A consumer toy brand wants a building kit for children of eight and up, to be made under contract and sold in its own box. The child clicks together a robot that stands on a skateboard and poles itself along the floor with a pole in each hand. The poles should look like things from around the house. The fun lies in building it, changing how it is set and watching what that does, so it must come apart again as easily as it goes together.

It is used on smooth indoor floors and gets rough treatment. Children hold the arms while it runs, turn them by hand and knock the toy off tables. None of this may break it. It needs no steering and no remote control. The brand will not accept loose wires, or electrical joints that a child has to make.

| Need | Target or limit |
|---|---|
| Kits a year | 60,000 |
| Supply | 4.5 V from three AAA cells (IEC LR03, up to 10.5 × 44.5 mm) |
| Top of head, all wheels on the floor | 140 mm at most |
| Length of board | 150 mm at most |
| Width over everything | 120 mm at most |
| Mass with cells | 170 g at most |
| Push along one pole, at its tip | 3 N |
| Average speed, smooth floor | 0.1 m/s or more |
| Balance | stays upright in every arrangement a child can build |
| Force to join or part any piece | 30 N at most |
| Drop | five times from 0.75 m onto a hard floor; works once clicked together again |
| Battery cover | opens only with a screwdriver; its screw stays with it |
| Arms jammed, fresh or part-used cells | nothing gets too hot to touch |

**Design reasoning**

**1. What one push asks of the arms**

The poles plant ahead of the shoulder and sweep back, which lifts the nose about the rear axle. I put the shoulder axis 79.5 mm above the floor and 50.3 mm ahead of the rear axle. From shoulder to tip edge is 95.2 mm, so the tips land √(95.2² − 79.5²) = 52 mm ahead of the shoulder.

With 170 g (1.67 N) taken over the shoulder, the tips carry 1.67 × 50.3 / 102.7 = 0.82 N. The arms then need 0.82 N × 52 mm = 0.043 N m to lift the nose. The forward thrust at the tips comes on top.

**2. How long the poles may be**

The tips must reach the floor and then pass under the shoulder, or the robot is pushed over backward. The shoulder is 83.4 mm from the rear axle, which is 13 mm up, so it can rise to 96.4 mm.

- Longer setting: 95.2 mm, passes with 1.2 mm to spare.
- Shorter: 91.4 mm, passes.
- A third, longer still: 99.0 mm, would be 2.6 mm too long to pass with both arms in step.

The third would suit arms set half a turn apart, and changing settings is the point of the kit, but it would cost the balance target. So on both poles one more collar stands between the top two. It leaves gaps of 1 mm, too narrow for the 2.8 mm fingers, and the child has two heights between the collars.

Below its collars the broom's handle is bare, and the fingers can clip on there too. With the brush up, that only shortens the pole. With the brush down and the hand at the far end, it reaches at least 32.6 + 41.9 + 29.8 = 104 mm from the shoulder, too long to pass unless it slides up through the fingers.

**3. One motor, upright behind the cells**

A motor per arm adds 17 g, and nothing would keep the arms in phase. One 130-size motor therefore turns one shaft for both arms.

Laid across the body, the motor with shaft and terminals needs 37 mm between walls. Upright, it lets the housing be 24 mm wide inside. With the same shoulders and arms, the extra 13 mm would take the width from 107 to 120 mm and leave no slack. So the motor stands along the body, and a 10-tooth pinion turns the drive through a right angle into a 28-tooth crown gear.

The cells stand in front of it, side by side. There they put weight ahead of the rear axle, which resists tipping back. Cells in the board would need electrical contacts across a joint that the child takes apart.

**4. A gear train folded between two axes**

Spur stages of 10:38, 13:35 and 10:38 follow the crown gear. The total is 2.8 × 3.8 × 2.69 × 3.8 = 109:1.

- Free speed: 9,400 / 109 = 86 rpm.
- Running torque: 0.0007 × 109 × 0.9⁴ = 0.050 N m, against 0.043 to lift the nose. Thrust beyond that slows the motor, which then gives more.
- Stall torque: 0.19 N m on a full 4.5 V, and about 0.12 after losses in cells and fuse.

Without the last stage, running torque is 0.0007 × 28.6 × 0.9³ = 0.015 N m, which is too little.

Each spur stage has 48 teeth of module 0.5, so all share a centre distance of 12 mm. The gears go to and fro between a 2 mm pin and the output shaft. A new axis for every stage, in a row down the body, would push the motor 24 mm further down and raise the head from 124 to about 146 mm, over the limit.

Every mesh runs acetal on nylon. Gears that turn loose on the pin or shaft have 0.1 mm of play in their bores.

**5. A clutch for hands and falls**

An arm that is forced round or struck would otherwise load the teeth without limit. Three sprung pawls on the last pinion lie in a notched ring inside the third gear and should click over at about 0.2 N m. That is above the 0.12 N m of the motor stalled on its cells, so the robot does not slip in normal use.

At slip the last mesh carries 0.2 / 0.0095 = 21 N on a 4 mm face. With a form factor of about 0.3 that is 21 / (4 × 0.5 × 0.3) = 35 MPa in the acetal pinion, which yields at about 65.

The hardened steel shaft has 3 mm hexagon ends with flats in line. At slip it sees about 16 × 200 / (π × 3³) = 38 MPa. One arm twisted against the other bypasses the clutch; what shaft, couplings and arms then bear is still to be worked out.

**6. Arms that clear the wheels**

The front wheels span 71.4 mm. The pole axes lie 93.8 mm apart, so even the umbrella's folds pass more than 4 mm outside the wheels. A broom held brush down or an umbrella held hook down does strike them when turned inward (by 15.2 and 18.1 mm, with 11.2 free), so both handles must be keyed in the fingers. Each arm is one rigid moulding, since a moving elbow adds a joint and no push.

The arms slide on 5.5 mm hexagons in six phases, held by a split pin. The hands have three fingers that sit between collars 4 mm apart on the handle. This carries the thrust and gives two heights. The poles are a broom and an umbrella with rubber caps for grip.

**7. Joints a child can undo**

Sprung catches with sloping backs hold the wheels, arms, head and body. Square ledges would hold harder, but would not let go to a pull. The body stands in a well in the board, leaning 19° forward, on two 6.5 mm pegs. The head sits on two more.

The board is drawn from its mould along that same lean, so the well, sockets and axle stubs need no slides.

**8. A short circuit path**

Current runs from the plus contact through the red lead, motor, black lead, slide switch and resettable fuse to the minus contact. A 100 nF capacitor sits across the motor. The red lead lies in a groove behind the battery tray, clear of the gears. Both leads are soldered and shut inside the body, so the child finds no loose wire and makes no electrical joint. The fuse holds 0.2 A and trips at 0.4 A. The motor takes about 0.15 A skating. Stalled, it would take 0.5 A on a full 4.5 V, and takes about 0.3 A after losses in cells and fuse.

**Making it at 60,000 a year**

- Board, housing halves, tray, lid, slider, head, arms: ABS, injection moulded in steel tools. The housing and arms are drawn along the shoulder axis.
- Wheels, broom, umbrella: moulded PP. The wheels run dry on the ABS stubs.
- Motor pinion, second gear, clutch pinion, couplings: moulded acetal. Crown, third and output gears: moulded PA6.
- Caps: moulded TPE, stretched over beaded tips.
- Contacts: brass strip from a progressive die, nickel-plated. Springs: coiled steel wire.
- Output shaft: cold headed, then hardened.
- Bought: motor, switch, fuse, capacitor, gear pin, screws, nut, cells.

**Putting it together**

1. Solder the springs to their contacts, press contacts and nut into the tray, and press the pinion on the motor. Solder up tray, switch, fuse and motor on the bench.
2. Lay the tray in the right housing, then the shaft with its right coupling, the pin, crown gear and motor.
3. Add the second gear, third gear, clutch pinion, output gear and left coupling.
4. Grease the teeth, close the left housing and drive four screws.
5. The child adds wheels, board, head, arms, poles, cells and lid.

To change cells, loosen the captive screw and slide the lid up 7 mm, out of the well. The robot stays built.

**Check against the brief**

| Target | Verdict |
|---|---|
| 60,000 a year | met: every made piece has a volume process |
| 4.5 V, three AAA | met: troughs 10.6 mm wide, with 2.9 mm left for the spring behind the longest cell |
| Head 140 mm | met: 124 mm |
| Board 150 mm | met: about 130 mm |
| Width 120 mm | 107 mm over the elbows as drawn, but missed with hook and brush turned outward: 65 + 62 = 127 mm. Both handles must be keyed to keep them fore and aft |
| Mass 170 g | about 150 g by estimate; to be weighed |
| 3 N on a pole | to be tested: it takes 3 N × 28.7 mm = 0.086 N m of the 0.12 at stall. Body pegs and fingers are the weak places if the load lasts, and their creep must be worked out |
| 0.1 m/s | to be tested: about 100 mm of push × 1.25 strokes/s (about 75 rpm under load) gives about 0.12 m/s before any glide, if the tips grip; the shorter setting is slower |
| Upright in every arrangement | to be tested on the floor: with arms in step both heights pass under the shoulder, but the longer has only 96.4 − 95.2 = 1.2 mm to spare; if that is too little, the handles must be shorter. Arms out of step lift one side only, and need trying too. The broom is to be tried upside down on its bare handle as well: if it jams in the fingers and puts the robot over, collars 2 mm apart must run on down the handle |
| 30 N joints | to be tested: arms about 20 N and hands 13 N by estimate. Wheels, head and body have no figure yet; any catch over 30 N needs a gentler back or a thinner prong |
| Drops | to be tested, with the clutch's slip torque |
| Battery cover | met: M2 screw held captive by a tapped lip |
| Jammed arms | to be tested: even on fresh cells the stalled current is only about 0.3 A, under the fuse's 0.4 A, so it may not trip, and part-used cells give less. Short of a trip, cells, fuse and motor together make at most 4.5 V × 0.4 A = 1.8 W. The body's bare sides, about 140 mm round and 60 mm high, shed that at 1.8 / (0.0084 m² × 10 W/m²K) = 21 °C above the room on average. The wall beside the motor gets warmer, so it is to be measured there until the cells are flat; if it is too hot to touch, the motor must get a cut-out that opens on its own heat |

design.py (build123d, millimetres) builds the pieces and their assembly, and ends with product, the parts list, where each made piece names the folder of its shop programs. Its other words: bodies: what moves as one, the first standing still; joins: how the copies of a body hold; joints: a tree, each at 0 in the pose drawn; holds_by: the pair that keeps a setting, or hand, or load; stops: copies that meet at the end of a range; couples: gears, screws, belts and cables; rolls: how it runs on the floor; rocks: how it rocks; springs: their two ends; cables: drawn only; order: each copy with the way it comes from, and how far; show: about six seconds of the product at work; along: threaded on before the wire is fixed; yearly: how many are made in a year; spec: the ratings, loads, sizes and flows of such a product; turn: leaves its place by turning; drives: what moves each axis; tools: tool points with their payload. Part 1 of 3:

FILE: design.py
import math
from functools import cache

from build123d import *


# Duke, a toy robot that poles itself along on a skateboard.
# The board's frame has x to the robot's left, y backward and z up from the wheels' treads.
# The module's frame starts on the shoulder axis: X is depth (backward), Y is height along the module, Z is across.

DRAFT = 0.6  # degrees, on every face along a mould's pull
GAP = 0.1  # between mouldings that lie side by side
PLAY = 0.2  # in running fits
GEAR_PLAY = 0.1  # in the gears' bores and the couplings' bearings, which are moulded to 0.03
SLIP = 0.04  # across the flats of a hexagon bore that slides on steel
GRIP = 0.06  # interference of bores and pockets that are pressed on steel
LEAD_IN = 0.4
BARB, BARB_LAND = 0.35, 0.7  # how far a sprung catch reaches over its ledge, and how far past the ledge its crest ends

# Skeleton
LEAN = 19  # of the module on the deck
SHOULDER_Y, SHOULDER_Z = -8.3, 79.5
FRONT_AXLE_Y, REAR_AXLE_Y = -39, 42
FRONT_TRACK, REAR_TRACK = 47, 34.5  # between the wheels' inner faces
UPPER_ARM = 25.3
POLE_AHEAD, POLE_BELOW, POLE_OUT = 28.7, 32.6, 46.9  # the middle of the grip, from the shoulder

# Board
DECK_TOP, DECK_THICK, DECK_EDGE_R, DECK_FOOT_R = 32.1, 4.6, 1.3, 0.7
DECK_WALL = 2
DECK_UNDER = DECK_TOP - DECK_THICK
DECK_PLAN = [(0, -70.5), (7.3, -68), (12, -62.5), (15.2, -56), (18.4, -46), (20.5, -35), (21.3, -23), (21.3, -12),
             (20.4, -1), (18.8, 10), (16.6, 21), (14.2, 32), (12, 43), (10.3, 54), (7, 59.4), (0, 60.5)]  # half width, y
DECK_SHEAR = (-35, -12)  # from here back, the board's sides follow the lean of its mould
TAIL_Y, TAIL_RISE, TAIL_R = 42.5, 25, 8
TRUCK_FOOT, TRUCK_RAKE, TRUCK_FOOT_R, TRUCK_ROOT_R = 8.5, 20.5, 4, 1.8
TRUCKS = [(-52.8, -33.4, -34.2), (28.6, 45.4, 47.2)]  # y of the front face's top, and of the back face's top and foot
TRUCK_RIB, TRUCK_CORE = 1.6, 7  # the back walls lean with the mould, and lie sunk between the cheeks
COLLAR_D, COLLAR_L = 9.5, 4.6
COLLAR_CORE, COLLAR_WALL = (2.2, 5.2), 1.6
STUB_D, STUB_TIP_D, STUB_L, STUB_SLIT, STUB_SLIT_L = 5.4, 4.6, 12.3, 1.3, 10.5
TREAD_INSET, TREAD_HIGH, TREAD_END, DIMPLES_END = 1.8, 0.3, 6, -18.8
DIMPLE, DIMPLE_PITCH, DIMPLE_DEEP, DIMPLE_MARGIN = 2.4, 3.6, 0.25, 0.3
WELL_PLAY, WELL_WALL, WELL_MOUTH = 0.3, 1.8, -36
WELL_TIE = (-8, 4)  # y between which the well's wall joins the deck's rim without a slit
SOCKET_L, SOCKET_BOSS_L, SOCKET_BOSS_W = 10.5, 24, 11.2
OPENING_W, OPENING_DEPTHS, OPENING_R = 15, (-17.6, -8), 3

# Wheel
WHEEL_D, WHEEL_W, WHEEL_WALL, WHEEL_EDGE_R, WHEEL_DRAFT = 26, 12.2, 1.5, 0.8, 0.7
WHEEL_BORE, WHEEL_BORE_L, WHEEL_HUB_D = 5.6, 9.4, 9
WHEEL_RING_D, WHEEL_COUNTERBORE = 9.5, 7.1
WHEEL_DISH_DEEP, WHEEL_DISH_D, WHEEL_DISH_R = 4.4, 16, 2.5
WHEEL_NUT_AF, WHEEL_NUT_TOP = 10.4, 10.6

# Housing
HOUSING_HALF, HOUSING_WALL, HOUSING_EDGE_R = 13.5, 1.5, 3.3
HOUSING_TOP, HOUSING_END, HOUSING_BACK = 18.5, -56.5, 14.2
BROW, CHIN = -14.2, -18.5  # depth of the front above and below the battery tray
HOUSING_PROFILE = [(CHIN, HOUSING_END, 3.6), (HOUSING_BACK, HOUSING_END, 12), (HOUSING_BACK, -19, 8), (12.6, -10.5, 5),
                   (HOUSING_BACK, -6, 6), (HOUSING_BACK, HOUSING_TOP, 13), (BROW, HOUSING_TOP, 3.6), (BROW, 0, 8), (CHIN, -30, 8)]
HOUSING_INSIDE = HOUSING_HALF - HOUSING_WALL
PEG_D, PEG_L, PEG_SPAN, PEG_DEPTH = 6.5, 10, 14, 0
PEG_FLUTE, PEG_FLUTE_FOOT, PEG_WEB = 2, 5, 2  # the flutes stop short of the root, where the peg is bent most
LATCH_ROOT, LATCH_AT, LATCH_T, LATCH_W = 0.6, 8, 1.3, 2.8  # a sprung prong on each peg, strained 1.5% as it goes in
LATCH_BACK = 30  # degrees from square: the barb's back lets go to a firm pull
PAD_HIGH, PAD_W = 0.4, 8
TUBE_Y, TUBE_D, TUBE_END, TUBE_FLARE_R = -44.5, 9.5, 32.5, 2.8
RIB_TOP, RIB_R, RIB_WALL, ARCH_R = 16, 9.8, 1.3, 10.4
RIB_GAPS, RIB_GAP = (39, 143), 2.2  # angles about the shoulder axis
SCREWS = [(-9, 13.4), (-8.8, -20), (8.8, -20), (-9.2, -52.6)]
RING_D, RING_BORE, SCREW_SEAT, RING_HOLE, BROW_RING_TOP = 7.2, 4.9, 13.8, 2.4, 14
BOSS_D, BOSS_TIE, SCREW_CLEAR, PILOT_L = 4.6, 1.4, 2.2, 9
RECESS_D, RECESS_FLOOR = 11.2, 11.5
BEARING_BOSS_D, BEARING_FACE = 14, 10
PIN_BOSS_D, PIN_BOSS_FACE = 4.6, 8.7
CRADLES, CRADLE_RIB, CRADLE_W = (-29, -40), 1.2, 9
NOSE_RIB_W, SWITCH_RIB = 5, 1.2  # ribs that hold the motor's front boss and the switch's ends
LOCATORS, LOCATOR_L, LOCATOR_T, LOCATOR_HIGH = (-34.5, 1.5), 5, 1, 1.5
TAIL_STOP_W, TAIL_STOP_TOP, TAIL_BOSS_D = 11.6, -5.5, 10  # behind the motor; it clears the larger of the 130 size's end bosses

# Battery tray and lid: X across, Y height, Z forward of the shoulder axis
CHEST_W, CHEST_TOP, CHEST_END, CHEST_CORNER_R = 36, 12, -51, 6
CHEST_FRONT, CHEST_SEAM, CHEST_EDGE_R, CHEST_WALL = 25, 16.5, 5.3, 1.1
TRAY_BACK, TRAY_BELLY_R = 11.6, 4.4
LID_END, LID_END_R = -45.8, 5.4
NICK_Y, NICK_W, NICK_L, NICK_DEEP = -10.3, 1, 2, 0.4
RIM_TOP, RIM_WALL = 18.8, 1
CELL_D, CELL_L, CELL_NUB_D, CELL_NUB, CELL_EDGE = 10.3, 44.3, 3.7, 1.2, 0.4  # IEC LR03 (AAA)
CELL_PITCH, CELL_Z, TROUGH_D, DIVIDER_TOP = 10.6, 18.2, 10.6, 15.6  # troughs for IEC LR03 (AAA), 10.5 at most
BAY_TOP, BAY_END, BAY_WALL, BAY_WALL_TOP = 4.1, -44.7, 1.2, 21.4
BAY_W = 2 * CELL_PITCH + TROUGH_D
LID_SCREW_Y, LID_NOTCH_W, LID_SCREW_SEAT, LID_BOSS_WALL = 9, 5.2, 21.3, 1
LID_LIP_T, LID_SCREW_CLEAR = 0.8, 2.4  # the screw runs through a tapped lip to its neck, and stays captive
LID_TAB_X, LID_TAB_W, LID_TAB_T, LID_TAB_L = CELL_PITCH / 2, 2.2, 1, 1.6  # the tabs run between the cells
LID_SLIDE, CELL_TILT = 7, 14  # the lid slides up until its tabs are out of the board's well, and the cells tip out over the bay's wall
LEAD_D, LEAD_GROOVE_X, LEAD_GROOVE_DEEP = 1, CELL_PITCH / 2, 1.3
SWITCH_STOP_XS, SWITCH_STOP_END = (2.9, 4.1), 14.5
NUT_SEAT, POCKET_FLOOR = 13.5, 15.2
TONGUE_L, TONGUE_T, TONGUE_SPAN, TONGUE_GAP = 1.8, 1, 19, 12.4
KEELS, KEEL_L, KEEL_T, KEEL_HIGH = (-14, -34.5), 4, 1, 1.1
CONTACT_T, CONTACT_W, CONTACT_FOOT, CONTACT_R = 0.4, 8.4, 14.2, 0.8
CONTACT_LIP, CONTACT_LAP = 1, 0.9
CONTACT_BARB, CONTACT_BARB_L, CONTACT_BITE = 0.4, 1.6, 0.15
PIP_D, PIP_HIGH = 1.6, 0.6
TAG_W, TAG_END, TAG_HOLE = 2, 9, 0.8
TAG_HOLE_Y = TAG_END - CELL_Z + TAG_W / 2
SPRING_D, SPRING_WIRE, SPRING_COILS, SPRING_FREE = 3.6, 0.35, 3, 5.2
SPRING_L = BAY_TOP - BAY_END - 2 * CONTACT_T - PIP_HIGH - CELL_L

# Motor, size 130
MOTOR_D, MOTOR_FLATS, MOTOR_L, MOTOR_CAP, MOTOR_EDGE_R = 20.1, 15.1, 25, 5, 0.9
MOTOR_BOSS_D, MOTOR_BOSS_L, MOTOR_SHAFT_D, MOTOR_SHAFT_L = 6.1, 1.6, 2, 9
TERMINAL_AT, TERMINAL_T, TERMINAL_W, TERMINAL_L = 6.6, 0.4, 2, 3
MOTOR_Y, MOTOR_Z = -25.4, -3.5
MOTOR_RPM, MOTOR_RUNNING, MOTOR_STALL = 9400, 0.0007, 0.0027  # on 4.5 V; N m

# Gear train
MODULE, PRESSURE_ANGLE, SHIFT, BACKLASH = 0.5, 20, 0.3, 0.1
MOTOR_TEETH, CROWN_TEETH = 10, 28
STAGES = [(10, 38), (13, 35), (10, 38)]  # teeth of pinion and wheel, from the crown gear to the output
PIN_Y = -MODULE * sum(STAGES[0]) / 2
STEPS = [wheel / pinion for pinion, wheel in STAGES]
RATIO, EFFICIENCY = CROWN_TEETH / MOTOR_TEETH * math.prod(STEPS), 0.9 ** 4
PIN_D, PIN_L, SHAFT_D, SHAFT_L, SHAFT_AF = 2, 24, 3.5, 38, 3
MOTOR_PINION_AT, MOTOR_PINION_L = 3.4, 4.6
CROWN_RADII, CROWN_TIP, CROWN_ROOT, CROWN_WEB = (6.9, 7.45, 8), 2.25, 3.3, 1.2
GEAR_WEB, GEAR_RIM_D, GEAR_HUB_WALL = 1.4, 13.6, 1.1
CROWN_GEAR = (-PIN_BOSS_FACE, -1.3)  # ends of its hub, which the mesh presses on the pin's boss, and of its pinion
SECOND_GEAR = (-8.7, -4.6, -1.6, 4)  # end of the hub, faces of the wheel, end of the pinion
THIRD_GEAR = (-1.1, 0.6, 1.4, 3.9)  # end of the hub, the wheel's back, the floor of its ring, the wheel's face
CLUTCH_HUB_D, CLUTCH_END = 6.4, 8.5
NOTCHES, NOTCH_RADII, NOTCH_FLANKS, NOTCH_LAND = 18, (6.2, 6.6), (60, 15), 0.2  # driving and back flank, from the tangent
PAWLS, PAWL_R, PAWL_T, PAWL_ARC, PAWL_SPOKE = 3, 5.2, 1.2, 70, 1.8
OUTPUT_GEAR = (4.2, 4.4, 8.4, 8.9)  # ends of the hub, and the wheel's faces between them
SHAFT_ROUND = (-OUTPUT_GEAR[-1], OUTPUT_GEAR[0])  # the second gear's journal, between the hexagons
FLANGE_D, JOURNAL_D, JOURNAL_END = 9, 7, 11.6
KEY_AF, KEY_END, KEY_PLAY = 5.5, 19.6, 0.15  # the arms fit in six phases
PRONG_D, PRONG_CATCH, PRONG_END, PRONG_TIP_D, PRONG_SLIT = 4.4, 25.6, 28, 3, 1.3  # the split pin that holds an arm on

# Switch and the parts in its circuit
SWITCH_L, SWITCH_W, SWITCH_H, SWITCH_TRAVEL = 8.5, 3.7, 3.5, 2
SWITCH_FRAME_T, SWITCH_FRAME_H = 0.2, 2.7
LEVER_X, LEVER_Y, LEVER_L, LEVER_ROOT = 2, 1.5, 4, 0.95
SWITCH_PIN_W, SWITCH_PIN_T, SWITCH_PIN_L, SWITCH_PITCH = 0.6, 0.4, 3.2, 2.5
SWITCH_DEPTH, SWITCH_FACE = -13.7, -53.8
SLIDER_L, SLIDER_W, SLIDER_HIGH, SLIDER_OVERRUN = 4.4, 3.8, 6.4, 0.3
SLIDER_FLANGE_L, SLIDER_FLANGE_T = 10, 1.3
DISC_D, DISC_T, DISC_LEAD = 5, 2.4, 0.5  # capacitor and fuse
CAPACITOR_REACH = 6
FUSE_AT, FUSE_LEADS = (-9.3, -48, 17), 2.6  # in the tray's hollow end

# Screws: shank, length, head, head's height
HOUSING_SCREW, LID_SCREW = (2, 20, 3.8, 1.66), (2, 10, 4, 1.6)
LID_SCREW_PITCH, LID_SCREW_NECK_D, LID_SCREW_NECK_L = 0.4, 1.5, 6.5
PILOT = 0.8  # of the shank, for thread-forming screws
NUT_AF, NUT_T = 4, 1.6  # ISO 4032 M2

# Head: X across, Y backward, Z up the neck from its foot
NECK_W, NECK_T, NECK_L, NECK_FLARE, NECK_CORNER_R, NECK_R = 23.6, 11.2, 19.9, 1, 4.6, 0.6
HOOD_W, HOOD_H, HOOD_DROP, FACE_Y, HOOD_BACK = 33, 15.4, 0.4, -21.4, -9.2
CASE_W, CASE_H, CASE_RISE, CASE_BACK = 23.6, 9.4, 0.4, 9.6
VISOR_WALL, VISOR_SIDE, VISOR_TIP = 2, 26, 31.8
VISOR_R, VISOR_ROOT_R, VISOR_SIDE_R, VISOR_TIP_R, VISOR_BLEND_R = 0.7, 0.8, 1.5, 1.2, 1.2
HOOD_BACK_R, CASE_BACK_R = 1, 2
HOOD_SLOTS, HOOD_SLOT_L, HOOD_SLOT_W = (-16.8, -12.3), 27.6, 2.4
CASE_SLOTS, CASE_SLOT_L, CASE_SLOT_W, SLOT_WEB = (-7.2, -3.4, 0.4, 4.2), 20, 2, 1.6
NECK_CORE_L, NECK_CORE, NECK_POCKET = 16.2, ((-2, 2), (-1.4, 2.2)), (4, 7)

# Arm, in the module's frame: one moulding from shoulder to fingers
HUB_D = 10.5
HUB_END, HUB_FLOOR, HUB_WINDOW_D, HUB_SPOKE = 12, 28.4, 7, 1.5
KNOB_D, KNOB_IN, KNOB_MID, KNOB_OUT, KNOB_IN_R, KNOB_OUT_R = 15.6, 26.4, 33.4, 40.2, 2.8, 2.6
KNOB_RECESS_D, KNOB_FLOOR, KNOB_PIN_D, KNOB_PIN_END = 9, 30, 4.3, 39.2
BUTTON_D, BUTTON_HIGH = 6, 0.35
LINK_W, LINK_T, LINK_R, LINK_SLOPE, LINK_AT = 5, 6.3, 1.4, 0.66, (-12, 40.9)
LINK_GROOVE, LINK_WEB = 1.6, 3
ELBOW_D, ELBOW_IN, ELBOW_MID, ELBOW_OUT, ELBOW_R = 12, 40.6, 47, 53.4, 0.8
ELBOW_BORE, ELBOW_RECESS_D, ELBOW_RECESS, ELBOW_PAD_D, ELBOW_PAD_R = 9.6, 8.8, 1.2, 6.8, 0.9
ELBOW_FLOOR = 51

# Forearm and hand
FOREARM, FOREARM_DROP = 21.4, 22.5
FOREARM_IN, FOREARM_OUT, FOREARM_WALL, FOREARM_WEB = 44.2, 51.7, 1.1, 1.8
FOREARM_ROOT, FOREARM_BELLY, FOREARM_TIP = (5.2, 3.3), (8.6, 4.4), (20, 2.9)  # along it, half its height
FOREARM_RIB, FOREARM_RIB_SUNK = 2.2, 0.8
WRIST_D, WRIST_IN, WRIST_OUT, WRIST_WALL = 7, 42.6, 52.2, 1.2
PALM_AHEAD, PALM_T, PALM_RAMP = 22.9, 2, 4
FINGER_T, FINGER_R, FINGER_ROOT_R = 2.8, 0.3, 3
LIP_GAP = 4.55  # between the fingers' lips; the handle parts them with 13 N, and stresses them to 28 MPa
WAIST, WAIST_END, WAIST_R = 0.6, -2.6, 0.5  # a relief behind the seat of each outer finger
FINGER = [(2.2, LIP_GAP / 2, 5), (7.3, 2.9, 0.5), (7.3, 4.4, 0.5), (1.5, 5.5, 8)]  # ahead of the pole's axis, beside it

# Poles: Y runs up the handle from the middle of the grip
HANDLE_D, HANDLE_END = 5, -47.3
COLLARS, RING_PITCH, HANDLE_COLLAR_D, HANDLE_COLLAR_T, COLLAR_BLEND_R = 6, 4, 8.3, 1, 0.5
TIP_D, TIP_L, TIP_BEAD_D = 3, 7, 3.3
CAP_D, CAP_L, CAP_R = 6.2, 10, 0.5
CAP_BORE, CAP_BORE_L = 2.8, 7.6
BLOCK_L, BLOCK_W, BLOCK_TOP, BLOCK_END_T, BLOCK_MID_T, BLOCK_R = 30.4, 8.8, 21.6, 1.9, 4.3, 0.7
BRISTLES, BRISTLE_T, BRISTLE_H, BRISTLE_PITCH, BRISTLE_W = 15, 0.9, 8.2, (1.9, 2), (6.4, 9.2)
BRISTLE_WEB, BRISTLE_WEB_H = 1.2, 6
HOOK_R, HOOK_ARC, HOOK_END_R = 7.8, 176, 1.3
CANOPY_RIM_D, CANOPY_D, CANOPY_FOOT_D, CANOPY_CORE_D = 11.6, 10.4, 6, 1.6
CANOPY_FOLDS = [(0.68, 0, 0.08), (0.31, 0.13, 0.12), (0.29, 0.62, 0.08), (0, 0.15, 0.02)]  # a quarter's corners and radii, in diameters
FERRULE_D, FERRULE_TOP, FERRULE_END = 6.5, HANDLE_END + 4.7, HANDLE_END + 2.3

LOW = (Align.CENTER, Align.CENTER, Align.MIN)
HIGH = (Align.CENTER, Align.CENTER, Align.MAX)
FAR = 150  # past every piece


def tan(degrees):
    return math.tan(math.radians(degrees))


def polar(radius, degrees):
    return radius * math.cos(math.radians(degrees)), radius * math.sin(math.radians(degrees))


def outline(corners):
    """A polygon through corners (x, y), or (x, y, radius) where it is rounded."""
    points = [corner[:2] for corner in corners]
    area = sum(a[0] * b[1] - a[1] * b[0] for a, b in zip(points, points[1:] + points[:1]))
    with BuildSketch() as sketch:
        Polygon(*(points if area > 0 else points[::-1]), align=None)
        for x, y, radius in (corner for corner in corners if len(corner) > 2):
            fillet(sketch.vertices().sort_by_distance((x, y, 0))[0], radius)
    return sketch.sketch


def turned(corners, axis=Axis.Z):
    """A body of revolution through corners (radius, along the axis)."""
    with BuildPart() as body:
        with BuildSketch(Plane.XZ if axis == Axis.Z else Plane.XY):
            add(outline(corners))
        revolve(axis=axis)
    return body.part


def drawn(sketch, start, end, angle=DRAFT):
    """The sketch, drawn along Z from start to end, and narrowing by the draft angle."""
    with BuildPart() as body:
        with BuildSketch(Plane.XY.offset(start)):
            add(sketch)
        extrude(amount=end - start)
        if angle:
            draft(body.faces() - body.faces().filter_by(Plane.XY), Plane((0, 0, start), z_dir=(0, 0, end - start)), angle)
    return body.part


def block(xs, ys, zs, angle=DRAFT):
    """A drafted block between two x, two y and two z."""
    return drawn(outline([(xs[0], ys[0]), (xs[1], ys[0]), (xs[1], ys[1]), (xs[0], ys[1])]), *zs, angle)


def post(diameter, start, end, angle=DRAFT):
    """A round post or core pin on the Z axis, of that diameter at its start."""
    tip = diameter / 2 - abs(end - start) * tan(angle)
    return turned([(0, start), (diameter / 2, start), (tip, end), (0, end)])


def across(corners, half):
    """A side view (y, z), drawn straight to both sides."""
    with BuildPart() as body:
        with BuildSketch(Plane.YZ):
            add(outline(corners))
        extrude(amount=half, both=True)
    return body.part


def about(middle, size):
    return middle - size / 2, middle + size / 2


def mirrored(part):
    with BuildPart() as other:
        add(part.mirror(Plane.XY))
    return other.part


# Frames, within the board's
TORSO = Location((0, SHOULDER_Y, SHOULDER_Z), (LEAN, 0, 0))  # X across, Y depth, Z height
MODULE_FRAME = TORSO * Plane.YZ.location
CHEST_FRAME = TORSO * Plane.XZ.location
AXLES = [(FRONT_AXLE_Y, FRONT_TRACK), (REAR_AXLE_Y, REAR_TRACK)]


# ---------------------------------------------------------------- skateboard

def deck_curve(inset=0):
    """The deck's outline in plan, as points all round."""
    points = [Vector(*p) for p in DECK_PLAN + [(-x, y) for x, y in DECK_PLAN[-2:0:-1]]]
    curve = Edge.make_spline(points, periodic=True)
    return [p - curve.tangent_at(p).cross(Vector(0, 0, 1)) * inset for p in points]


def deck_body(inset=0):
    """All that lies within the board's sides, which stand clear of the leaning pull of its mould."""
    def section(z):
        drop, points = DECK_TOP - z, []
        for p in deck_curve(inset):
            share = min(max((p.Y - DECK_SHEAR[0]) / (DECK_SHEAR[1] - DECK_SHEAR[0]), 0), 1)
            points.append(Vector(p.X * (1 + drop * tan(DRAFT) / DECK_PLAN[8][0]), p.Y + share * drop * tan(LEAN + 1), z))
        return Face(Wire([Edge.make_spline(points, periodic=True, parameters=list(accumulated(deck_curve())))]))
    with BuildPart() as body:
        loft([section(TRUCK_FOOT - 2), section(DECK_TOP + 10)], ruled=True)
    return body.part


def accumulated(points):
    """The distance along a closed run of points to each of them, and back to the first."""
    run = 0
    yield run
    for a, b in zip(points, points[1:] + points[:1]):
        run += (b - a).length
        yield run


def deck_line(below):
    """Nose, kick and tail in side view, so far below the top of the deck."""
    kick, reach = TAIL_Y + below * tan(TAIL_RISE / 2), 22
    return [(DECK_PLAN[0][1] - 5, DECK_TOP - below), (kick, DECK_TOP - below), (kick + reach, DECK_TOP - below + reach * tan(TAIL_RISE))]


def underside():
    """The board's lower edge in side view, from nose to tail."""
    nose, kick, tail = deck_line(DECK_THICK)
    line = [nose]
    for front, back, heel in TRUCKS:
        toe = front + (DECK_UNDER - TRUCK_FOOT) * tan(TRUCK_RAKE)
        root = DECK_UNDER + max(back - kick[0], 0) * tan(TAIL_RISE)
        line += [(front, DECK_UNDER, TRUCK_ROOT_R), (toe, TRUCK_FOOT, TRUCK_FOOT_R),
                 (heel, TRUCK_FOOT, TRUCK_FOOT_R), (back, root, TRUCK_ROOT_R)]
    return line + [tail]


def board_room(wall):
    """The hollow under the deck and in the trucks, before the front wall, back wall and middle rib of each are cut from it."""
    nose, kick, tail = deck_line(wall)
    with BuildPart() as room:
        add(across([(nose[0], 0), (tail[0], 0), tail, (*kick, TAIL_R + wall), nose], FAR / 4))
        add(deck_body(wall), mode=Mode.INTERSECT)
    return room.part


def truck_walls():
    """Each truck's front wall, back wall and middle rib, drafted about the lean."""
    def wall(front, front_rake, back, back_rake):
        edges = ((front, front_rake, (DECK_TOP, 0)), (back, back_rake, (0, DECK_TOP)))
        return across([(y + (DECK_UNDER - z) * tan(rake), z) for y, rake, zs in edges for z in zs], FAR / 4)

    walls = []
    for front, _, _ in TRUCKS:
        core = front + DECK_WALL + TRUCK_CORE
        rib = block(about(0, TRUCK_RIB), (DECK_WALL / 2, DECK_WALL + TRUCK_CORE + 1), (2 * DECK_THICK, -DECK_UNDER))
        walls += [wall(front - LEAD_IN, TRUCK_RAKE, front + DECK_WALL, LEAN - 1),
                  wall(core, LEAN + 1, core + DECK_WALL + LEAD_IN, LEAN - 1),
                  Location((0, front, DECK_UNDER), (LEAN, 0, 0)) * rib]
    return walls


def tub(half, depths, floor, radius, round_sides=True):
    """A drafted pocket along the module, with a rounded floor."""
    spread = (WELL_MOUTH - floor) * tan(DRAFT)
    with BuildPart() as pocket:
        with BuildSketch(Plane.XY.offset(WELL_MOUTH)) as mouth:
            with Locations((0, sum(depths) / 2)):
                Rectangle(2 * (half + spread), depths[1] - depths[0] + 2 * spread)
            if round_sides:
                fillet(mouth.vertices(), radius + 2 * spread)
        extrude(amount=floor - WELL_MOUTH, taper=DRAFT)
        edges = pocket.faces().sort_by(Axis.Z)[0].edges()
        fillet(edges if round_sides else edges.filter_by(Axis.X), radius)
    return pocket.part


@cache
def well(grow):
    """The room that the module's lower end takes in the board, grown by so much."""
    ring_depth, ring_y = SCREWS[-1]
    with BuildPart() as room:
        add(tub(CHEST_W / 2 + grow, (-CHEST_FRONT - grow, -TRAY_BACK + CHEST_EDGE_R + grow), CHEST_END - grow, CHEST_EDGE_R - 1 + grow))
        add(tub(HOUSING_HALF + grow, (CHIN - grow, HOUSING_BACK - 2 + grow),
                HOUSING_END - PAD_HIGH + WELL_PLAY - grow, HOUSING_EDGE_R - 1 + grow))
        add(tub(RIB_TOP + grow, about(0, 2 * (RIB_R + grow + GAP)), TUBE_Y - RIB_R - grow, RIB_R + grow - GAP, round_sides=False))
        add(tub(RIB_TOP + grow + GAP, about(ring_depth, RING_D + 2 * (grow + GAP)),
                ring_y - RING_D / 2 - grow, RING_D / 2 + grow - GAP, round_sides=False))
    return room.part.moved(TORSO)


def split_pin(diameter, tip, heights, slit):
    """A split pin along Z for a bore with running play. Each barb is the pin's own round, set outward, so that it passes
    the bore as the slit closes; its back slopes at 45 degrees, and lets go to a firm pull."""
    (start, catch, end), (slit_w, slit_l) = heights, slit
    radius, reach = diameter / 2, BARB + PLAY / 2
    with BuildPart() as pin:
        add(post(diameter, start, catch + reach, 0))
        with GridLocations(2 * reach, 0, 2, 1):
            add(turned([(0, catch), (radius - reach, catch), (radius, catch + reach), (radius, catch + BARB_LAND),
                        (tip / 2, end), (0, end)]))
        with BuildSketch(Plane.XZ):
            with Locations((0, end)):
                SlotOverall(2 * slit_l, slit_w, rotation=90)
        extrude(amount=diameter, both=True, mode=Mode.SUBTRACT)
    return pin.part


def stub(track):
    """Collar and split, barbed stub along Z; the slit lies along the pull, Y."""
    root = track / 2 - PLAY
    barb, end = track / 2 + WHEEL_BORE_L + GAP, root + STUB_L
    with BuildPart() as body:
        add(split_pin(STUB_D, STUB_TIP_D, (root - 1, barb, end), (STUB_SLIT, STUB_SLIT_L)))
        add(turned([(0, root - COLLAR_L), (COLLAR_D / 2, root - COLLAR_L), (COLLAR_D / 2, root - PLAY, LEAD_IN), (0, root)]))
    return body.part


def collar_cores():
    """A pocket in each collar, from below."""
    pocket = block(*(about(0, size) for size in COLLAR_CORE), (-COLLAR_D, COLLAR_D / 4))
    inset = PLAY + COLLAR_WALL + COLLAR_CORE[0] / 2
    return [Location((side * (track / 2 - inset), y, WHEEL_D / 2), (LEAN, 0, 0)) * pocket for y, track in AXLES for side in (1, -1)]


def dimple_spots():
    """A diagonal grid over the grip panel."""
    field = Face(Wire([Edge.make_spline(deck_curve(TREAD_INSET + DIMPLE / 2 + DIMPLE_MARGIN), periodic=True)]))
    rows = int((DIMPLES_END - DECK_PLAN[0][1]) / (DIMPLE_PITCH / 2))
    spots = [((column + row % 2 / 2) * DIMPLE_PITCH, DIMPLES_END - (row + 1) * DIMPLE_PITCH / 2)
             for row in range(rows) for column in range(-6, 7)]
    return [spot for spot in spots if field.is_inside(spot)]


def tread():
    """The raised grip panel: dimpled from the nose to the well, and running on beside it."""
    border = Face(Wire([Edge.make_spline(deck_curve(TREAD_INSET), periodic=True)]))
    with BuildPart() as dimple:
        with BuildSketch(Plane.XY.offset(DECK_TOP + TREAD_HIGH)) as diamond:
            RegularPolygon(DIMPLE / 2, 4)
        loft([diamond.sketch.face(), Vertex(0, 0, DECK_TOP + TREAD_HIGH - DIMPLE_DEEP)], ruled=True)
    with BuildPart() as panel:
        add(drawn(border, DECK_TOP - LEAD_IN, DECK_TOP + TREAD_HIGH, 0))
        split(bisect_by=Plane.XZ.offset(-TREAD_END))
        add(well(WELL_PLAY), mode=Mode.SUBTRACT)
        with Locations(*dimple_spots()):
            add(dimple.part, mode=Mode.SUBTRACT)
    return panel.part


def side_edges(board):
    """The edges of the board's curved side, each with the depth of its middle below the deck's top."""
    side = max(board.faces().filter_by(GeomType.BSPLINE), key=lambda face: face.area)
    middles = [(edge, edge.position_at(0.5)) for edge in side.edges()]
    return [(edge, DECK_TOP + max(middle.Y - TAIL_Y, 0) * tan(TAIL_RISE) - middle.Z) for edge, middle in middles]


@cache
def make_board():
    nose, kick, tail = deck_line(0)
    floor = HOUSING_END - PAD_HIGH
    with BuildPart() as shell:
        add(well(WELL_PLAY + WELL_WALL))
        with BuildSketch(Plane(TORSO).offset(floor - LEAD_IN)):
            with Locations((0, PEG_DEPTH)):
                SlotOverall(SOCKET_BOSS_L, SOCKET_BOSS_W)
        extrude(amount=LEAD_IN - SOCKET_L, taper=DRAFT)
        split(bisect_by=Plane.XY.offset(DECK_TOP - DECK_WALL / 2), keep=Keep.BOTTOM)
        add(deck_body(LEAD_IN), mode=Mode.INTERSECT)
    with BuildPart() as board:
        add(across(underside() + [tail, (*kick, TAIL_R), nose], FAR / 4))
        add(deck_body(), mode=Mode.INTERSECT)
        fillet([edge for edge, below in side_edges(board) if below < DECK_EDGE_R], DECK_EDGE_R)
        fillet([edge for edge, below in side_edges(board) if below > DECK_THICK - GAP], DECK_FOOT_R)
        add(board_room(DECK_WALL).cut(*truck_walls(), block(about(0, FAR), WELL_TIE, (0, DECK_TOP), 0)), mode=Mode.SUBTRACT)
        add(shell.part)
        add(well(WELL_PLAY), mode=Mode.SUBTRACT)
        # Sockets for the module's pegs, counterbored for their barbs, with a pocket between them, and the opening for the switch
        with Locations(*[TORSO * Pos(x, PEG_DEPTH, floor) for x in about(0, PEG_SPAN)]):
            add(socket(SOCKET_L).mirror(Plane.XY), mode=Mode.SUBTRACT)
            add(post(PEG_D + 2 * (BARB + PLAY), -SOCKET_L - 1, -LATCH_AT), mode=Mode.SUBTRACT)
        with Locations(TORSO * Pos(0, PEG_DEPTH, floor)):
            add(block(about(0, NECK_POCKET[0]), about(0, NECK_POCKET[1]), (-SOCKET_L - 1, -WELL_WALL)), mode=Mode.SUBTRACT)
        with BuildSketch(Plane(TORSO).offset(floor + 1)):
            with Locations((0, sum(OPENING_DEPTHS) / 2)):
                RectangleRounded(OPENING_W, OPENING_DEPTHS[1] - OPENING_DEPTHS[0], OPENING_R)
        extrude(amount=-WELL_WALL - 2, mode=Mode.SUBTRACT)
        for y, track in AXLES:
            with Locations(*[Location((0, y, WHEEL_D / 2), (LEAN, 0, 0)) * Plane.YZ.location * Rot(0, turn, 0) for turn in (0, 180)]):
                add(stub(track))
        add(collar_cores(), mode=Mode.SUBTRACT)
        add(tread())
    return board.part


def socket(length):
    """The bore for one of the module's pegs, up from its mouth; peg and bore have the same taper."""
    radius = (PEG_D + GAP) / 2
    return turned([(0, -LEAD_IN), (radius + LEAD_IN, -LEAD_IN), (radius + LEAD_IN, 0), (radius - LEAD_IN * tan(DRAFT), LEAD_IN),
                   (radius - length * tan(DRAFT), length), (0, length)])


@cache
def make_wheel():
    rim, floor, taper = WHEEL_D / 2, WHEEL_W - WHEEL_DISH_DEEP, WHEEL_W * tan(WHEEL_DRAFT)
    inside, hub, bore = rim - WHEEL_WALL, WHEEL_HUB_D / 2, WHEEL_BORE / 2
    mouth = bore + WHEEL_BORE_L * tan(DRAFT)
    with BuildPart() as wheel:
        back = [(mouth + LEAD_IN, 0), (hub - taper, 0), (hub, floor - WHEEL_WALL), (WHEEL_DISH_D / 2 + LEAD_IN, floor - WHEEL_WALL, 1),
                (inside - taper, floor + WHEEL_WALL, LEAD_IN), (inside, 0, LEAD_IN)]
        tyre = [(rim, 0, WHEEL_EDGE_R), (rim - taper, WHEEL_W, WHEEL_EDGE_R)]
        dish = [(inside + taper, WHEEL_W, LEAD_IN), (WHEEL_DISH_D / 2, floor, WHEEL_DISH_R), (WHEEL_RING_D / 2, floor),
                ((WHEEL_RING_D - taper) / 2, WHEEL_W, LEAD_IN)]
        bearing = [(WHEEL_COUNTERBORE / 2, WHEEL_W, LEAD_IN / 2), ((WHEEL_COUNTERBORE - taper) / 2, WHEEL_BORE_L),
                   (bore, WHEEL_BORE_L), (mouth, LEAD_IN)]
        add(turned(back + tyre + dish + bearing))
        # The mock nut round the hub
        with BuildSketch(Plane.XY.offset(floor - GAP)):
            RegularPolygon(WHEEL_NUT_AF / 2, 6, major_radius=False, rotation=15)
        nut = extrude(amount=WHEEL_NUT_TOP - floor + GAP, taper=DRAFT, mode=Mode.PRIVATE)
        add(nut & turned([(hub - LEAD_IN, 0), (WHEEL_NUT_AF, 0), (WHEEL_NUT_AF, floor - 1),
                          (WHEEL_NUT_AF / 2 - PLAY, WHEEL_NUT_TOP), (hub - LEAD_IN, WHEEL_NUT_TOP)]))
    return wheel.part


# ---------------------------------------------------------------- motor module

@cache
def housing_form(inset=0):
    """One half of the gearbox's skin, or what lies so far inside it."""
    with BuildPart() as form:
        with BuildSketch():
            add(outline(HOUSING_PROFILE))
            if inset:
                offset(amount=-inset)
        extrude(amount=HOUSING_HALF - inset, taper=DRAFT)
        fillet(form.faces().sort_by(Axis.Z)[-1].edges(), HOUSING_EDGE_R - inset)
    return form.part


def peg():
    """A fluted peg on its pad, standing along Y on an end of the housing. One flank is a sprung prong with a ramped barb."""
    z, radius, top = PEG_SPAN / 2, PEG_D / 2, PAD_HIGH + PEG_L
    tip, catch, reach = radius - (PEG_L - LEAD_IN) * tan(DRAFT), PAD_HIGH + LATCH_AT, BARB + GAP
    sides, root = (LATCH_T - radius, GAP - PEG_FLUTE / 2), PAD_HIGH + LATCH_ROOT
    slit = outline([(sides[0], top + 1), *((x, root, LEAD_IN + GAP) for x in sides), (sides[1], top + 1)])
    flute = (sum(sides) / 2, PEG_FLUTE / 2)  # open into the slit
    with BuildPart() as barb:
        with Locations((-reach, 0, z)):
            add(turned([(0, catch), (tip - reach, catch), (tip, catch + reach * tan(LATCH_BACK)), (tip, catch + BARB_LAND),
                        (tip - reach - LEAD_IN, top - GAP), (0, top - GAP)], Axis.Y))
        add(block((-PEG_D, -PEG_FLUTE / 2), (0, FAR), about(z, LATCH_W), 0), mode=Mode.INTERSECT)
    with BuildPart() as body:
        with BuildSketch(Plane.XZ.offset(1)):
            with Locations((0, z / 2)):
                Rectangle(PAD_W, z)
            with Locations((0, z)):
                Circle(PAD_W / 2)
        extrude(amount=-1 - PAD_HIGH)
        add(across([(PAD_HIGH - z * tan(DRAFT), 0), (PAD_HIGH + 1, 0), (PAD_HIGH + 1, z), (PAD_HIGH, z)], PAD_W), mode=Mode.SUBTRACT)
        with Locations((0, 0, z)):
            add(turned([(0, 0), (radius + PAD_HIGH * tan(DRAFT), 0), (tip, top - LEAD_IN), (tip - LEAD_IN, top), (0, top)], Axis.Y))
        add(barb.part)
        for way in (1, -1):
            add(block(flute, (PAD_HIGH + PEG_FLUTE_FOOT, top + 1), (z + way * PEG_D, z + way * PEG_WEB / 2)), mode=Mode.SUBTRACT)
            add(drawn(slit, z + way * PEG_D, z), mode=Mode.SUBTRACT)
    return body.part


def side_rib():
    """The rib round each side, with its arch over the output."""
    foot = HOUSING_HALF - 1
    def track(radius):
        with BuildSketch() as sketch:
            with Locations((0, TUBE_Y / 2)):
                SlotCenterToCenter(-TUBE_Y, 2 * radius, rotation=90)
        return sketch.sketch
    with BuildPart() as rib:
        add(drawn(track(RIB_R), foot, RIB_TOP))
        sector = outline([(0, 0), *(polar(2 * ARCH_R, angle) for angle in (RIB_GAPS[0], 90, RIB_GAPS[1]))])
        add(post(2 * ARCH_R, foot, RIB_TOP) & drawn(sector, foot, RIB_TOP, 0))
        add(drawn(track(RIB_R - RIB_WALL), RIB_TOP, foot), mode=Mode.SUBTRACT)
        with Locations(*[Rot(0, 0, angle) for angle in RIB_GAPS]):
            add(block((0, 2 * ARCH_R), about(0, RIB_GAP), (RIB_TOP, foot)), mode=Mode.SUBTRACT)
    return rib.part


def tray_window():
    return block((-CHEST_FRONT, PLAY - TRAY_BACK), (CHEST_END - PLAY, CHEST_TOP + PLAY), (0, HOUSING_HALF + GAP))


def slider_way():
    """The slot for the slider's knob, and the channel for its flange."""
    depths = about(SWITCH_DEPTH, SLIDER_W + 2 * PLAY)
    with BuildPart() as way:
        add(block(depths, (HOUSING_END - 1, SWITCH_FACE), (0, (SLIDER_L + SWITCH_TRAVEL) / 2 + SLIDER_OVERRUN)))
        add(block(depths, (SWITCH_FACE - SLIDER_FLANGE_T - PLAY - GAP, SWITCH_FACE + 1),
                  (0, (SLIDER_FLANGE_L + SWITCH_TRAVEL) / 2 + SLIDER_OVERRUN)))
    return way.part


def housing_half(inside, ring_tops):
    """What both halves share, with one half's ribs inside."""
    root, tube = HOUSING_INSIDE + LEAD_IN, TUBE_D / 2
    flare = tube + TUBE_FLARE_R + LEAD_IN
    with BuildPart() as ribs:
        with Locations(*SCREWS):
            add(post(BOSS_D, root, 0))
        for (depth, y), wall in ((SCREWS[0], HOUSING_TOP), (SCREWS[-1], HOUSING_END)):  # the end bosses are tied to the wall
            add(block(about(depth, BOSS_TIE), (y, wall), (root, 0)))
        add(block((CHIN, SCREWS[-1][0]), (HOUSING_END, SWITCH_FACE - GAP / 4), (root, 0)))  # seat of the switch
        # A rib at each end of the switch holds it against the slider's push
        add(block(about(SWITCH_DEPTH, SWITCH_RIB), (HOUSING_END, CHEST_END - PLAY - GAP), (root, SWITCH_L / 2 + GAP)))
        behind_nut = (LID_SCREW_Y - NUT_AF / 4, SCREWS[0][1])  # a rib that keeps the lid's nut in its pocket
        add(block((PLAY - TRAY_BACK, SCREWS[0][0]), behind_nut, (root, LID_SCREW_CLEAR / 2)))
        add(post(BEARING_BOSS_D, root, BEARING_FACE))
        with Locations((0, PIN_Y)):
            add(post(PIN_BOSS_D, root, PIN_BOSS_FACE))
        add(inside)
        add(housing_form(HOUSING_WALL / 2), mode=Mode.INTERSECT)
    with BuildPart() as half:
        add(housing_form())
        add(side_rib())
        for screw, top in zip(SCREWS, ring_tops):
            with Locations(screw):
                add(post(RING_D, HOUSING_HALF - HOUSING_EDGE_R, top))
        with Locations((0, TUBE_Y)):
            add(turned([(0, root), (flare, root), (flare, HOUSING_HALF),
                        (tube + PLAY, HOUSING_HALF, TUBE_FLARE_R), (tube, TUBE_END, LEAD_IN), (0, TUBE_END)]))
            add(post(PEG_D + PLAY, TUBE_END, HOUSING_HALF), mode=Mode.SUBTRACT)
        for y, turn in ((HOUSING_TOP, 0), (HOUSING_END, 180)):
            with Locations(Location((PEG_DEPTH, y, 0), (0, 0, turn))):
                add(peg())
        add(housing_form(HOUSING_WALL), mode=Mode.SUBTRACT)
        add(ribs.part)
        add(tray_window(), mode=Mode.SUBTRACT)
        add(slider_way(), mode=Mode.SUBTRACT)
        # Recess for the arm's hub, the coupling's bearing under it, and the gear pin's hole
        bore, hole = (JOURNAL_D + GEAR_PLAY) / 2, (PIN_D + GAP / 2) / 2
        add(turned([(0, BEARING_FACE), (bore + LEAD_IN, BEARING_FACE), (bore, BEARING_FACE + LEAD_IN), (bore, RECESS_FLOOR),
                    (RECESS_D / 2, RECESS_FLOOR), (RECESS_D / 2 + GAP / 2, RIB_TOP), (0, RIB_TOP)]), mode=Mode.SUBTRACT)
        with Locations((0, PIN_Y)):
            add(turned([(0, PIN_BOSS_FACE), (hole + LEAD_IN, PIN_BOSS_FACE), (hole, PIN_BOSS_FACE + LEAD_IN),
                        (hole, PIN_L / 2 + GAP), (0, PIN_L / 2 + GAP)]), mode=Mode.SUBTRACT)
    return half.part


@cache
def make_left_housing():
    root, flat = HOUSING_INSIDE + LEAD_IN, MOTOR_Z + MOTOR_FLATS / 2 + GAP
    with BuildPart() as ribs:
        for y in CRADLES:  # they keep the motor in its cradles
            add(block(about(0, CRADLE_W), about(y, CRADLE_RIB), (root, flat)))
    with BuildPart() as half:
        add(housing_half(ribs.part, [RIB_TOP] * len(SCREWS)))
        # This rib shuts the bed of the motor's front boss, and keeps the pinion in mesh with the crown gear
        add(block(about(0, NOSE_RIB_W), about(MOTOR_Y + MOTOR_BOSS_L / 2, CRADLE_RIB), (root, MOTOR_Z + (MOTOR_BOSS_D + GAP) / 2)))
        with Locations(*SCREWS):
            add(post(RING_BORE, RIB_TOP, SCREW_SEAT), mode=Mode.SUBTRACT)
            add(post(SCREW_CLEAR, SCREW_SEAT, 0, -DRAFT), mode=Mode.SUBTRACT)
    return half.part


def motor_bed(width, flats=FAR):
    """The room for the motor's can or boss in a rib of the right half: round, with a flat floor for the can, and open to the parting."""
    with BuildPart() as bed:
        with BuildSketch(Plane.XZ):
            with Locations((0, -MOTOR_Z)):
                Circle(width / 2)
                Rectangle(FAR, flats, mode=Mode.INTERSECT)
            add(outline([(-width / 2, -MOTOR_Z), (-width / 2 - PLAY, 0), (width / 2 + PLAY, 0), (width / 2, -MOTOR_Z)]))
        extrude(amount=FAR, both=True)
    return bed.part

@cache
def make_right_housing():
    root, back = HOUSING_INSIDE + LEAD_IN, HOUSING_BACK - HOUSING_WALL
    with BuildPart() as ribs:
        for y in CRADLES:
            add(block((PLAY / 2 - TRAY_BACK, HOUSING_BACK), about(y, CRADLE_RIB), (root, 0)) - motor_bed(MOTOR_D + PLAY, MOTOR_FLATS))
        tail, nose = about(MOTOR_Y - MOTOR_L / 2, MOTOR_L + CRADLE_RIB + PLAY)  # stops at the motor's ends
        add(block(about(0, CRADLE_W + 1), about(nose, CRADLE_RIB), (root, 0)) - motor_bed(MOTOR_BOSS_D + GAP))
        add(block(about(0, TAIL_STOP_W), about(tail, CRADLE_RIB), (root, -TAIL_STOP_TOP)) - motor_bed(TAIL_BOSS_D + 2 * PLAY))
    with BuildPart() as half:
        add(housing_half(ribs.part, [BROW_RING_TOP] + [RIB_TOP] * (len(SCREWS) - 1)))
        floor, mouth = about(PILOT * HOUSING_SCREW[0] / 2, PILOT_L * tan(DRAFT))
        with Locations(*SCREWS):
            add(turned([(0, 0), (mouth + LEAD_IN, 0), (mouth, LEAD_IN), (floor, PILOT_L),
                        (RING_HOLE / 2 - GAP, PILOT_L), (RING_HOLE / 2, RIB_TOP), (0, RIB_TOP)]), mode=Mode.SUBTRACT)
        for y in LOCATORS:  # lugs that stand inside the other half's wall
            add(block((back - LOCATOR_T - PLAY, back + LEAD_IN), about(y, LOCATOR_L), (root, 0)) & housing_form(HOUSING_WALL / 2))
            add(block((back - LOCATOR_T - GAP, back - GAP), about(y, LOCATOR_L - LEAD_IN), (0, -LOCATOR_HIGH), 3))
    return mirrored(half.part)


def chest_plan(inset=0):
    with BuildSketch() as plan:
        with Locations((0, (CHEST_TOP + CHEST_END) / 2)):
            RectangleRounded(CHEST_W - 2 * inset, CHEST_TOP - CHEST_END - 2 * inset, CHEST_CORNER_R - inset)
    return plan.sketch


@cache
def chest_form(inset=0):
    """The rounded chest in front of the seam, from which the lid and the tray's end are cut."""
    with BuildPart() as form:
        add(drawn(chest_plan(inset), CHEST_SEAM, CHEST_FRONT - inset))
        fillet(form.faces().sort_by(Axis.Z)[-1].edges(), CHEST_EDGE_R - inset)
    return form.part


def lid_side(gap=0):
    """All that lies on the lid's side of the seam, with a gap at its lower end."""
    end = LID_END + gap
    return across([(end, CHEST_SEAM, LID_END_R), (FAR / 4, CHEST_SEAM), (FAR / 4, CHEST_FRONT + 1), (end - GAP, CHEST_FRONT + 1)], CHEST_W)


def end_room():
    """The hollow in the tray's lower end, which takes the switch's pins, the fuse and the lid's tabs."""
    with BuildPart() as room:
        add(chest_form(CHEST_WALL))
        add(drawn(chest_plan(CHEST_WALL), CHEST_SEAM, TRAY_BACK - 1, -DRAFT))
        add(block(about(0, CHEST_W - 2 * TRAY_BELLY_R), (CHEST_END, LID_END + GAP), (TRAY_BACK - 1, CHEST_FRONT)), mode=Mode.INTERSECT)
    return room.part


CELLS = [(-CELL_PITCH, 1), (0, -1), (CELL_PITCH, 1)]  # x, and the way that its plus points
BRIDGES = [(-CELL_PITCH / 2, BAY_TOP, -1), (CELL_PITCH / 2, BAY_END, 1)]  # x, the wall, and the way that it faces
END_CONTACTS = [(CELL_PITCH, BAY_TOP, -1), (-CELL_PITCH, BAY_END, 1)]


def bay_room():
    """Three troughs for the cells, and at their ends the slots whose sides the contacts' barbs bite."""
    lip, top = CONTACT_T + CONTACT_LIP, BAY_WALL_TOP + 1
    with BuildPart() as room:
        with BuildSketch(Plane.XZ):
            with Locations(*[(x, CELL_Z) for x, _ in CELLS]):
                Circle(TROUGH_D / 2)
            for half, floor in ((CELL_PITCH, DIVIDER_TOP), (BAY_W / 2, CELL_Z)):
                add(outline([(-half, floor), (half, floor), (half + GAP, CHEST_FRONT), (-half - GAP, CHEST_FRONT)]))
        extrude(amount=FAR, both=True)
        add(block(about(0, CHEST_W), (BAY_END + lip, BAY_TOP - lip), (TRAY_BACK, CHEST_FRONT), -DRAFT), mode=Mode.INTERSECT)
        for places, width in ((BRIDGES, CELL_PITCH + CONTACT_W), (END_CONTACTS, CONTACT_W)):
            for x, wall, way in places:
                add(block(about(x, width + 2 * (CONTACT_BARB - CONTACT_BITE)), (wall, wall + way * CONTACT_T), (CONTACT_FOOT, top), -DRAFT))
                add(block(about(x, width - 2 * CONTACT_LAP), (wall, wall + way * (lip + GAP)), (CONTACT_FOOT, top), -DRAFT))
        for x, wall, way in END_CONTACTS:
            add(block(about(x, TAG_W + LEAD_IN), (wall, wall + way * (lip + GAP)), (TRAY_BACK - 1, CONTACT_FOOT), 0))
    return room.part


def nicks():
    """A nick in each side, behind the seam."""
    xs, zs = (CHEST_W / 2 - NICK_DEEP, CHEST_W / 2 + 1), (CHEST_SEAM, CHEST_SEAM - NICK_L)
    return [block([side * x for x in xs], about(NICK_Y, NICK_W), zs, 3) for side in (1, -1)]


def lead_groove():
    """A groove in the tray's back, which holds the plus lead clear of the gears and the screw bosses."""
    return block(about(LEAD_GROOVE_X, LEAD_D), (LID_END - LEAD_IN, BAY_TOP - CONTACT_T - CONTACT_LIP - PLAY),
                 (TRAY_BACK + LEAD_GROOVE_DEEP, TRAY_BACK - 1), -DRAFT)


@cache
def make_battery_tray():
    lip, rim, belly = CONTACT_T + CONTACT_LIP + PLAY, CHEST_WALL + GAP, CHEST_W / 2 + GAP
    with BuildPart() as tray:
        add(drawn(chest_plan(), CHEST_SEAM, TRAY_BACK))
        with BuildSketch(Plane.XZ):
            add(outline([(-belly, CHEST_FRONT), (-belly, TRAY_BACK, TRAY_BELLY_R), (belly, TRAY_BACK, TRAY_BELLY_R), (belly, CHEST_FRONT)]))
        extrude(amount=FAR, both=True, mode=Mode.INTERSECT)
        with Locations(*[Location((0, y, -depth), (0, turn, 0)) for depth, y in SCREWS if depth < 0 for turn in (90, -90)]):
            add(post(RING_D + PLAY, HOUSING_HALF - GAP, belly, 0), mode=Mode.SUBTRACT)  # clears the housing's screw rings
        add(nicks(), mode=Mode.SUBTRACT)
        add(chest_form() - lid_side())
        # The rim that locates the lid, and the bay's end walls
        add(drawn(chest_plan(rim), CHEST_SEAM, RIM_TOP, 0))
        add(drawn(chest_plan(rim + RIM_WALL), CHEST_SEAM, RIM_TOP, 0)
            & block(about(0, FAR), (BAY_TOP, FAR), (0, FAR), 0), mode=Mode.SUBTRACT)
        add(block(about(0, LID_NOTCH_W + 2 * (LID_BOSS_WALL + PLAY)),
                  (BAY_TOP, CHEST_TOP), (CHEST_SEAM, CHEST_FRONT), 0), mode=Mode.SUBTRACT)
        for ys in ((BAY_TOP - lip, BAY_TOP + BAY_WALL), (BAY_END - BAY_WALL, BAY_END + lip)):
            add(block(about(0, BAY_W), ys, (CHEST_SEAM, BAY_WALL_TOP)))
        add(bay_room(), mode=Mode.SUBTRACT)
        # From behind: the lower end is hollow, with a notch and two stops for the switch
        stops = [block([way * x for x in SWITCH_STOP_XS], (SWITCH_FACE + SWITCH_H, BAY_END), (CHEST_FRONT, SWITCH_STOP_END))
                 for way in (1, -1)]
        notch = block(about(0, SWITCH_L + PLAY + GAP), (CHEST_END - 1, CHEST_END + 2 * CHEST_WALL),
                      (TRAY_BACK - 1, SWITCH_W / 2 - SWITCH_DEPTH + GAP))
        add((end_room() + notch).cut(*stops), mode=Mode.SUBTRACT)
        add(lead_groove(), mode=Mode.SUBTRACT)
        # From behind: two pockets and the seat of the lid's nut
        for way in (1, -1):
            add(block((way * NUT_AF, way * (HOUSING_HALF - LEAD_IN)), (BAY_TOP + BAY_WALL, CHEST_TOP - BAY_WALL - LEAD_IN),
                      (TRAY_BACK - 1, POCKET_FLOOR)), mode=Mode.SUBTRACT)
        with Locations((0, LID_SCREW_Y)):
            add(drawn(hexagon(NUT_AF - GRIP), NUT_SEAT, NUT_SEAT - NUT_T, 0), mode=Mode.SUBTRACT)
            add(drawn(hexagon(NUT_AF + PLAY), TRAY_BACK, NUT_SEAT - NUT_T, 3), mode=Mode.SUBTRACT)
            add(post(LID_SCREW_CLEAR, NUT_SEAT, CHEST_SEAM, 0), mode=Mode.SUBTRACT)
        # Tongues behind the housing's front walls, and keels between its sides
        add(block(about(0, TONGUE_SPAN), (CHEST_TOP - LEAD_IN, CHEST_TOP + TONGUE_L), (TRAY_BACK, TRAY_BACK + TONGUE_T), 0))
        under, side = -CHIN - HOUSING_WALL - PLAY, HOUSING_INSIDE - PLAY
        for way in (1, -1):
            add(block((way * TONGUE_GAP / 2, way * TONGUE_SPAN / 2),
                      (CHEST_END - TONGUE_L, CHEST_END + LEAD_IN), (under - TONGUE_T, under), 0))
            for y in KEELS:
                add(block((way * (side - KEEL_T), way * side), about(y, KEEL_L), (TRAY_BACK, TRAY_BACK - KEEL_HIGH), 3))
    return tray.part


def hexagon(across_flats):
    with BuildSketch() as sketch:
        RegularPolygon(across_flats / 2, 6, major_radius=False)
    return sketch.sketch


def lid_notch(grow=0):
    """The U that the lid's screw stands in, open to the top."""
    with BuildSketch() as notch:
        with Locations((0, LID_SCREW_Y + LID_NOTCH_W)):
            SlotCenterToCenter(2 * LID_NOTCH_W, LID_NOTCH_W + 2 * grow, rotation=90)
    return notch.sketch


@cache
def make_battery_lid():
    tab = BAY_WALL_TOP + GAP
    with BuildPart() as lid:
        add(chest_form())
        add(chest_form(CHEST_WALL) - drawn(lid_notch(LID_BOSS_WALL), CHEST_FRONT, CHEST_SEAM - 1), mode=Mode.SUBTRACT)
        add(lid_side(GAP), mode=Mode.INTERSECT)
        add(drawn(lid_notch(), CHEST_FRONT, LID_SCREW_SEAT), mode=Mode.SUBTRACT)
        with Locations((0, LID_SCREW_Y)):
            add(post(LID_SCREW_CLEAR, CHEST_SEAM, LID_SCREW_SEAT - LID_LIP_T), mode=Mode.SUBTRACT)
            add(post(LID_SCREW[0], CHEST_SEAM, LID_SCREW_SEAT, 0), mode=Mode.SUBTRACT)
        # Two tabs that hook under the tray's end
        with Locations((LID_TAB_X, 0), (-LID_TAB_X, 0)):
            add(across([(LID_END - LID_TAB_L, tab), (LID_END + LID_TAB_L, tab),
                        (LID_END + LID_TAB_L, CHEST_FRONT - LEAD_IN), (LID_END + PLAY, CHEST_FRONT - LEAD_IN),
                        (LID_END, CHEST_FRONT - CHEST_WALL - GAP), (LID_END - LID_TAB_L, tab + LID_TAB_T + LEAD_IN)], LID_TAB_W / 2))
    return lid.part


def contact_outline(cells):
    """A contact's blank with a barb on each edge, about the height of the cells' axes: X across, Y toward the lid."""
    half, foot, top = ((cells - 1) * CELL_PITCH + CONTACT_W) / 2, CONTACT_FOOT - CELL_Z, BAY_WALL_TOP - CELL_Z
    tag = [(-TAG_W / 2, foot, LEAD_IN / 2), (-TAG_W / 2, TAG_END - CELL_Z, LEAD_IN),
           (TAG_W / 2, TAG_END - CELL_Z, LEAD_IN), (TAG_W / 2, foot, LEAD_IN / 2)]
    barb = foot + 2 * CONTACT_R
    side = [(half, foot, CONTACT_R), (half, barb), (half + CONTACT_BARB, barb + CONTACT_BARB_L),
            (half, barb + CONTACT_BARB_L + CONTACT_BARB / 2), (half, top, CONTACT_R)]
    return side + [(-x, *rest) for x, *rest in side[::-1]] + (tag if cells == 1 else [])


def contact(cells):
    """A plate with a pip for each cell: a plus pole bears on the pip, or a spring sits round it."""
    def pip(z):
        return turned([(0, z), (PIP_D / 2 + PIP_HIGH, z), (PIP_D / 2, z + PIP_HIGH), (0, z + PIP_HIGH)])
    with BuildPart() as plate:
        add(drawn(outline(contact_outline(cells)), 0, CONTACT_T, 0))
        with GridLocations(CELL_PITCH, 0, cells, 1):
            add(pip(CONTACT_T))
            add(pip(0), mode=Mode.SUBTRACT)
        if cells == 1:
            with Locations((0, TAG_HOLE_Y)):
                Hole(TAG_HOLE / 2)
    return plate.part


def make_bridge_contact():
    return contact(2)


def make_end_contact():
    return contact(1)


def make_contact_spring():
    with BuildPart() as spring:
        Cylinder(SPRING_D / 2, SPRING_L, align=LOW)
        Hole(SPRING_D / 2 - SPRING_WIRE)
    return spring.part


def make_cell():
    radius, can = CELL_D / 2, CELL_L - CELL_NUB
    with BuildPart() as cell:
        add(turned([(0, 0), (radius, 0, CELL_EDGE), (radius, can, CELL_EDGE),
                    (CELL_NUB_D / 2, can), (CELL_NUB_D / 2, CELL_L), (0, CELL_L)]))
    return cell.part
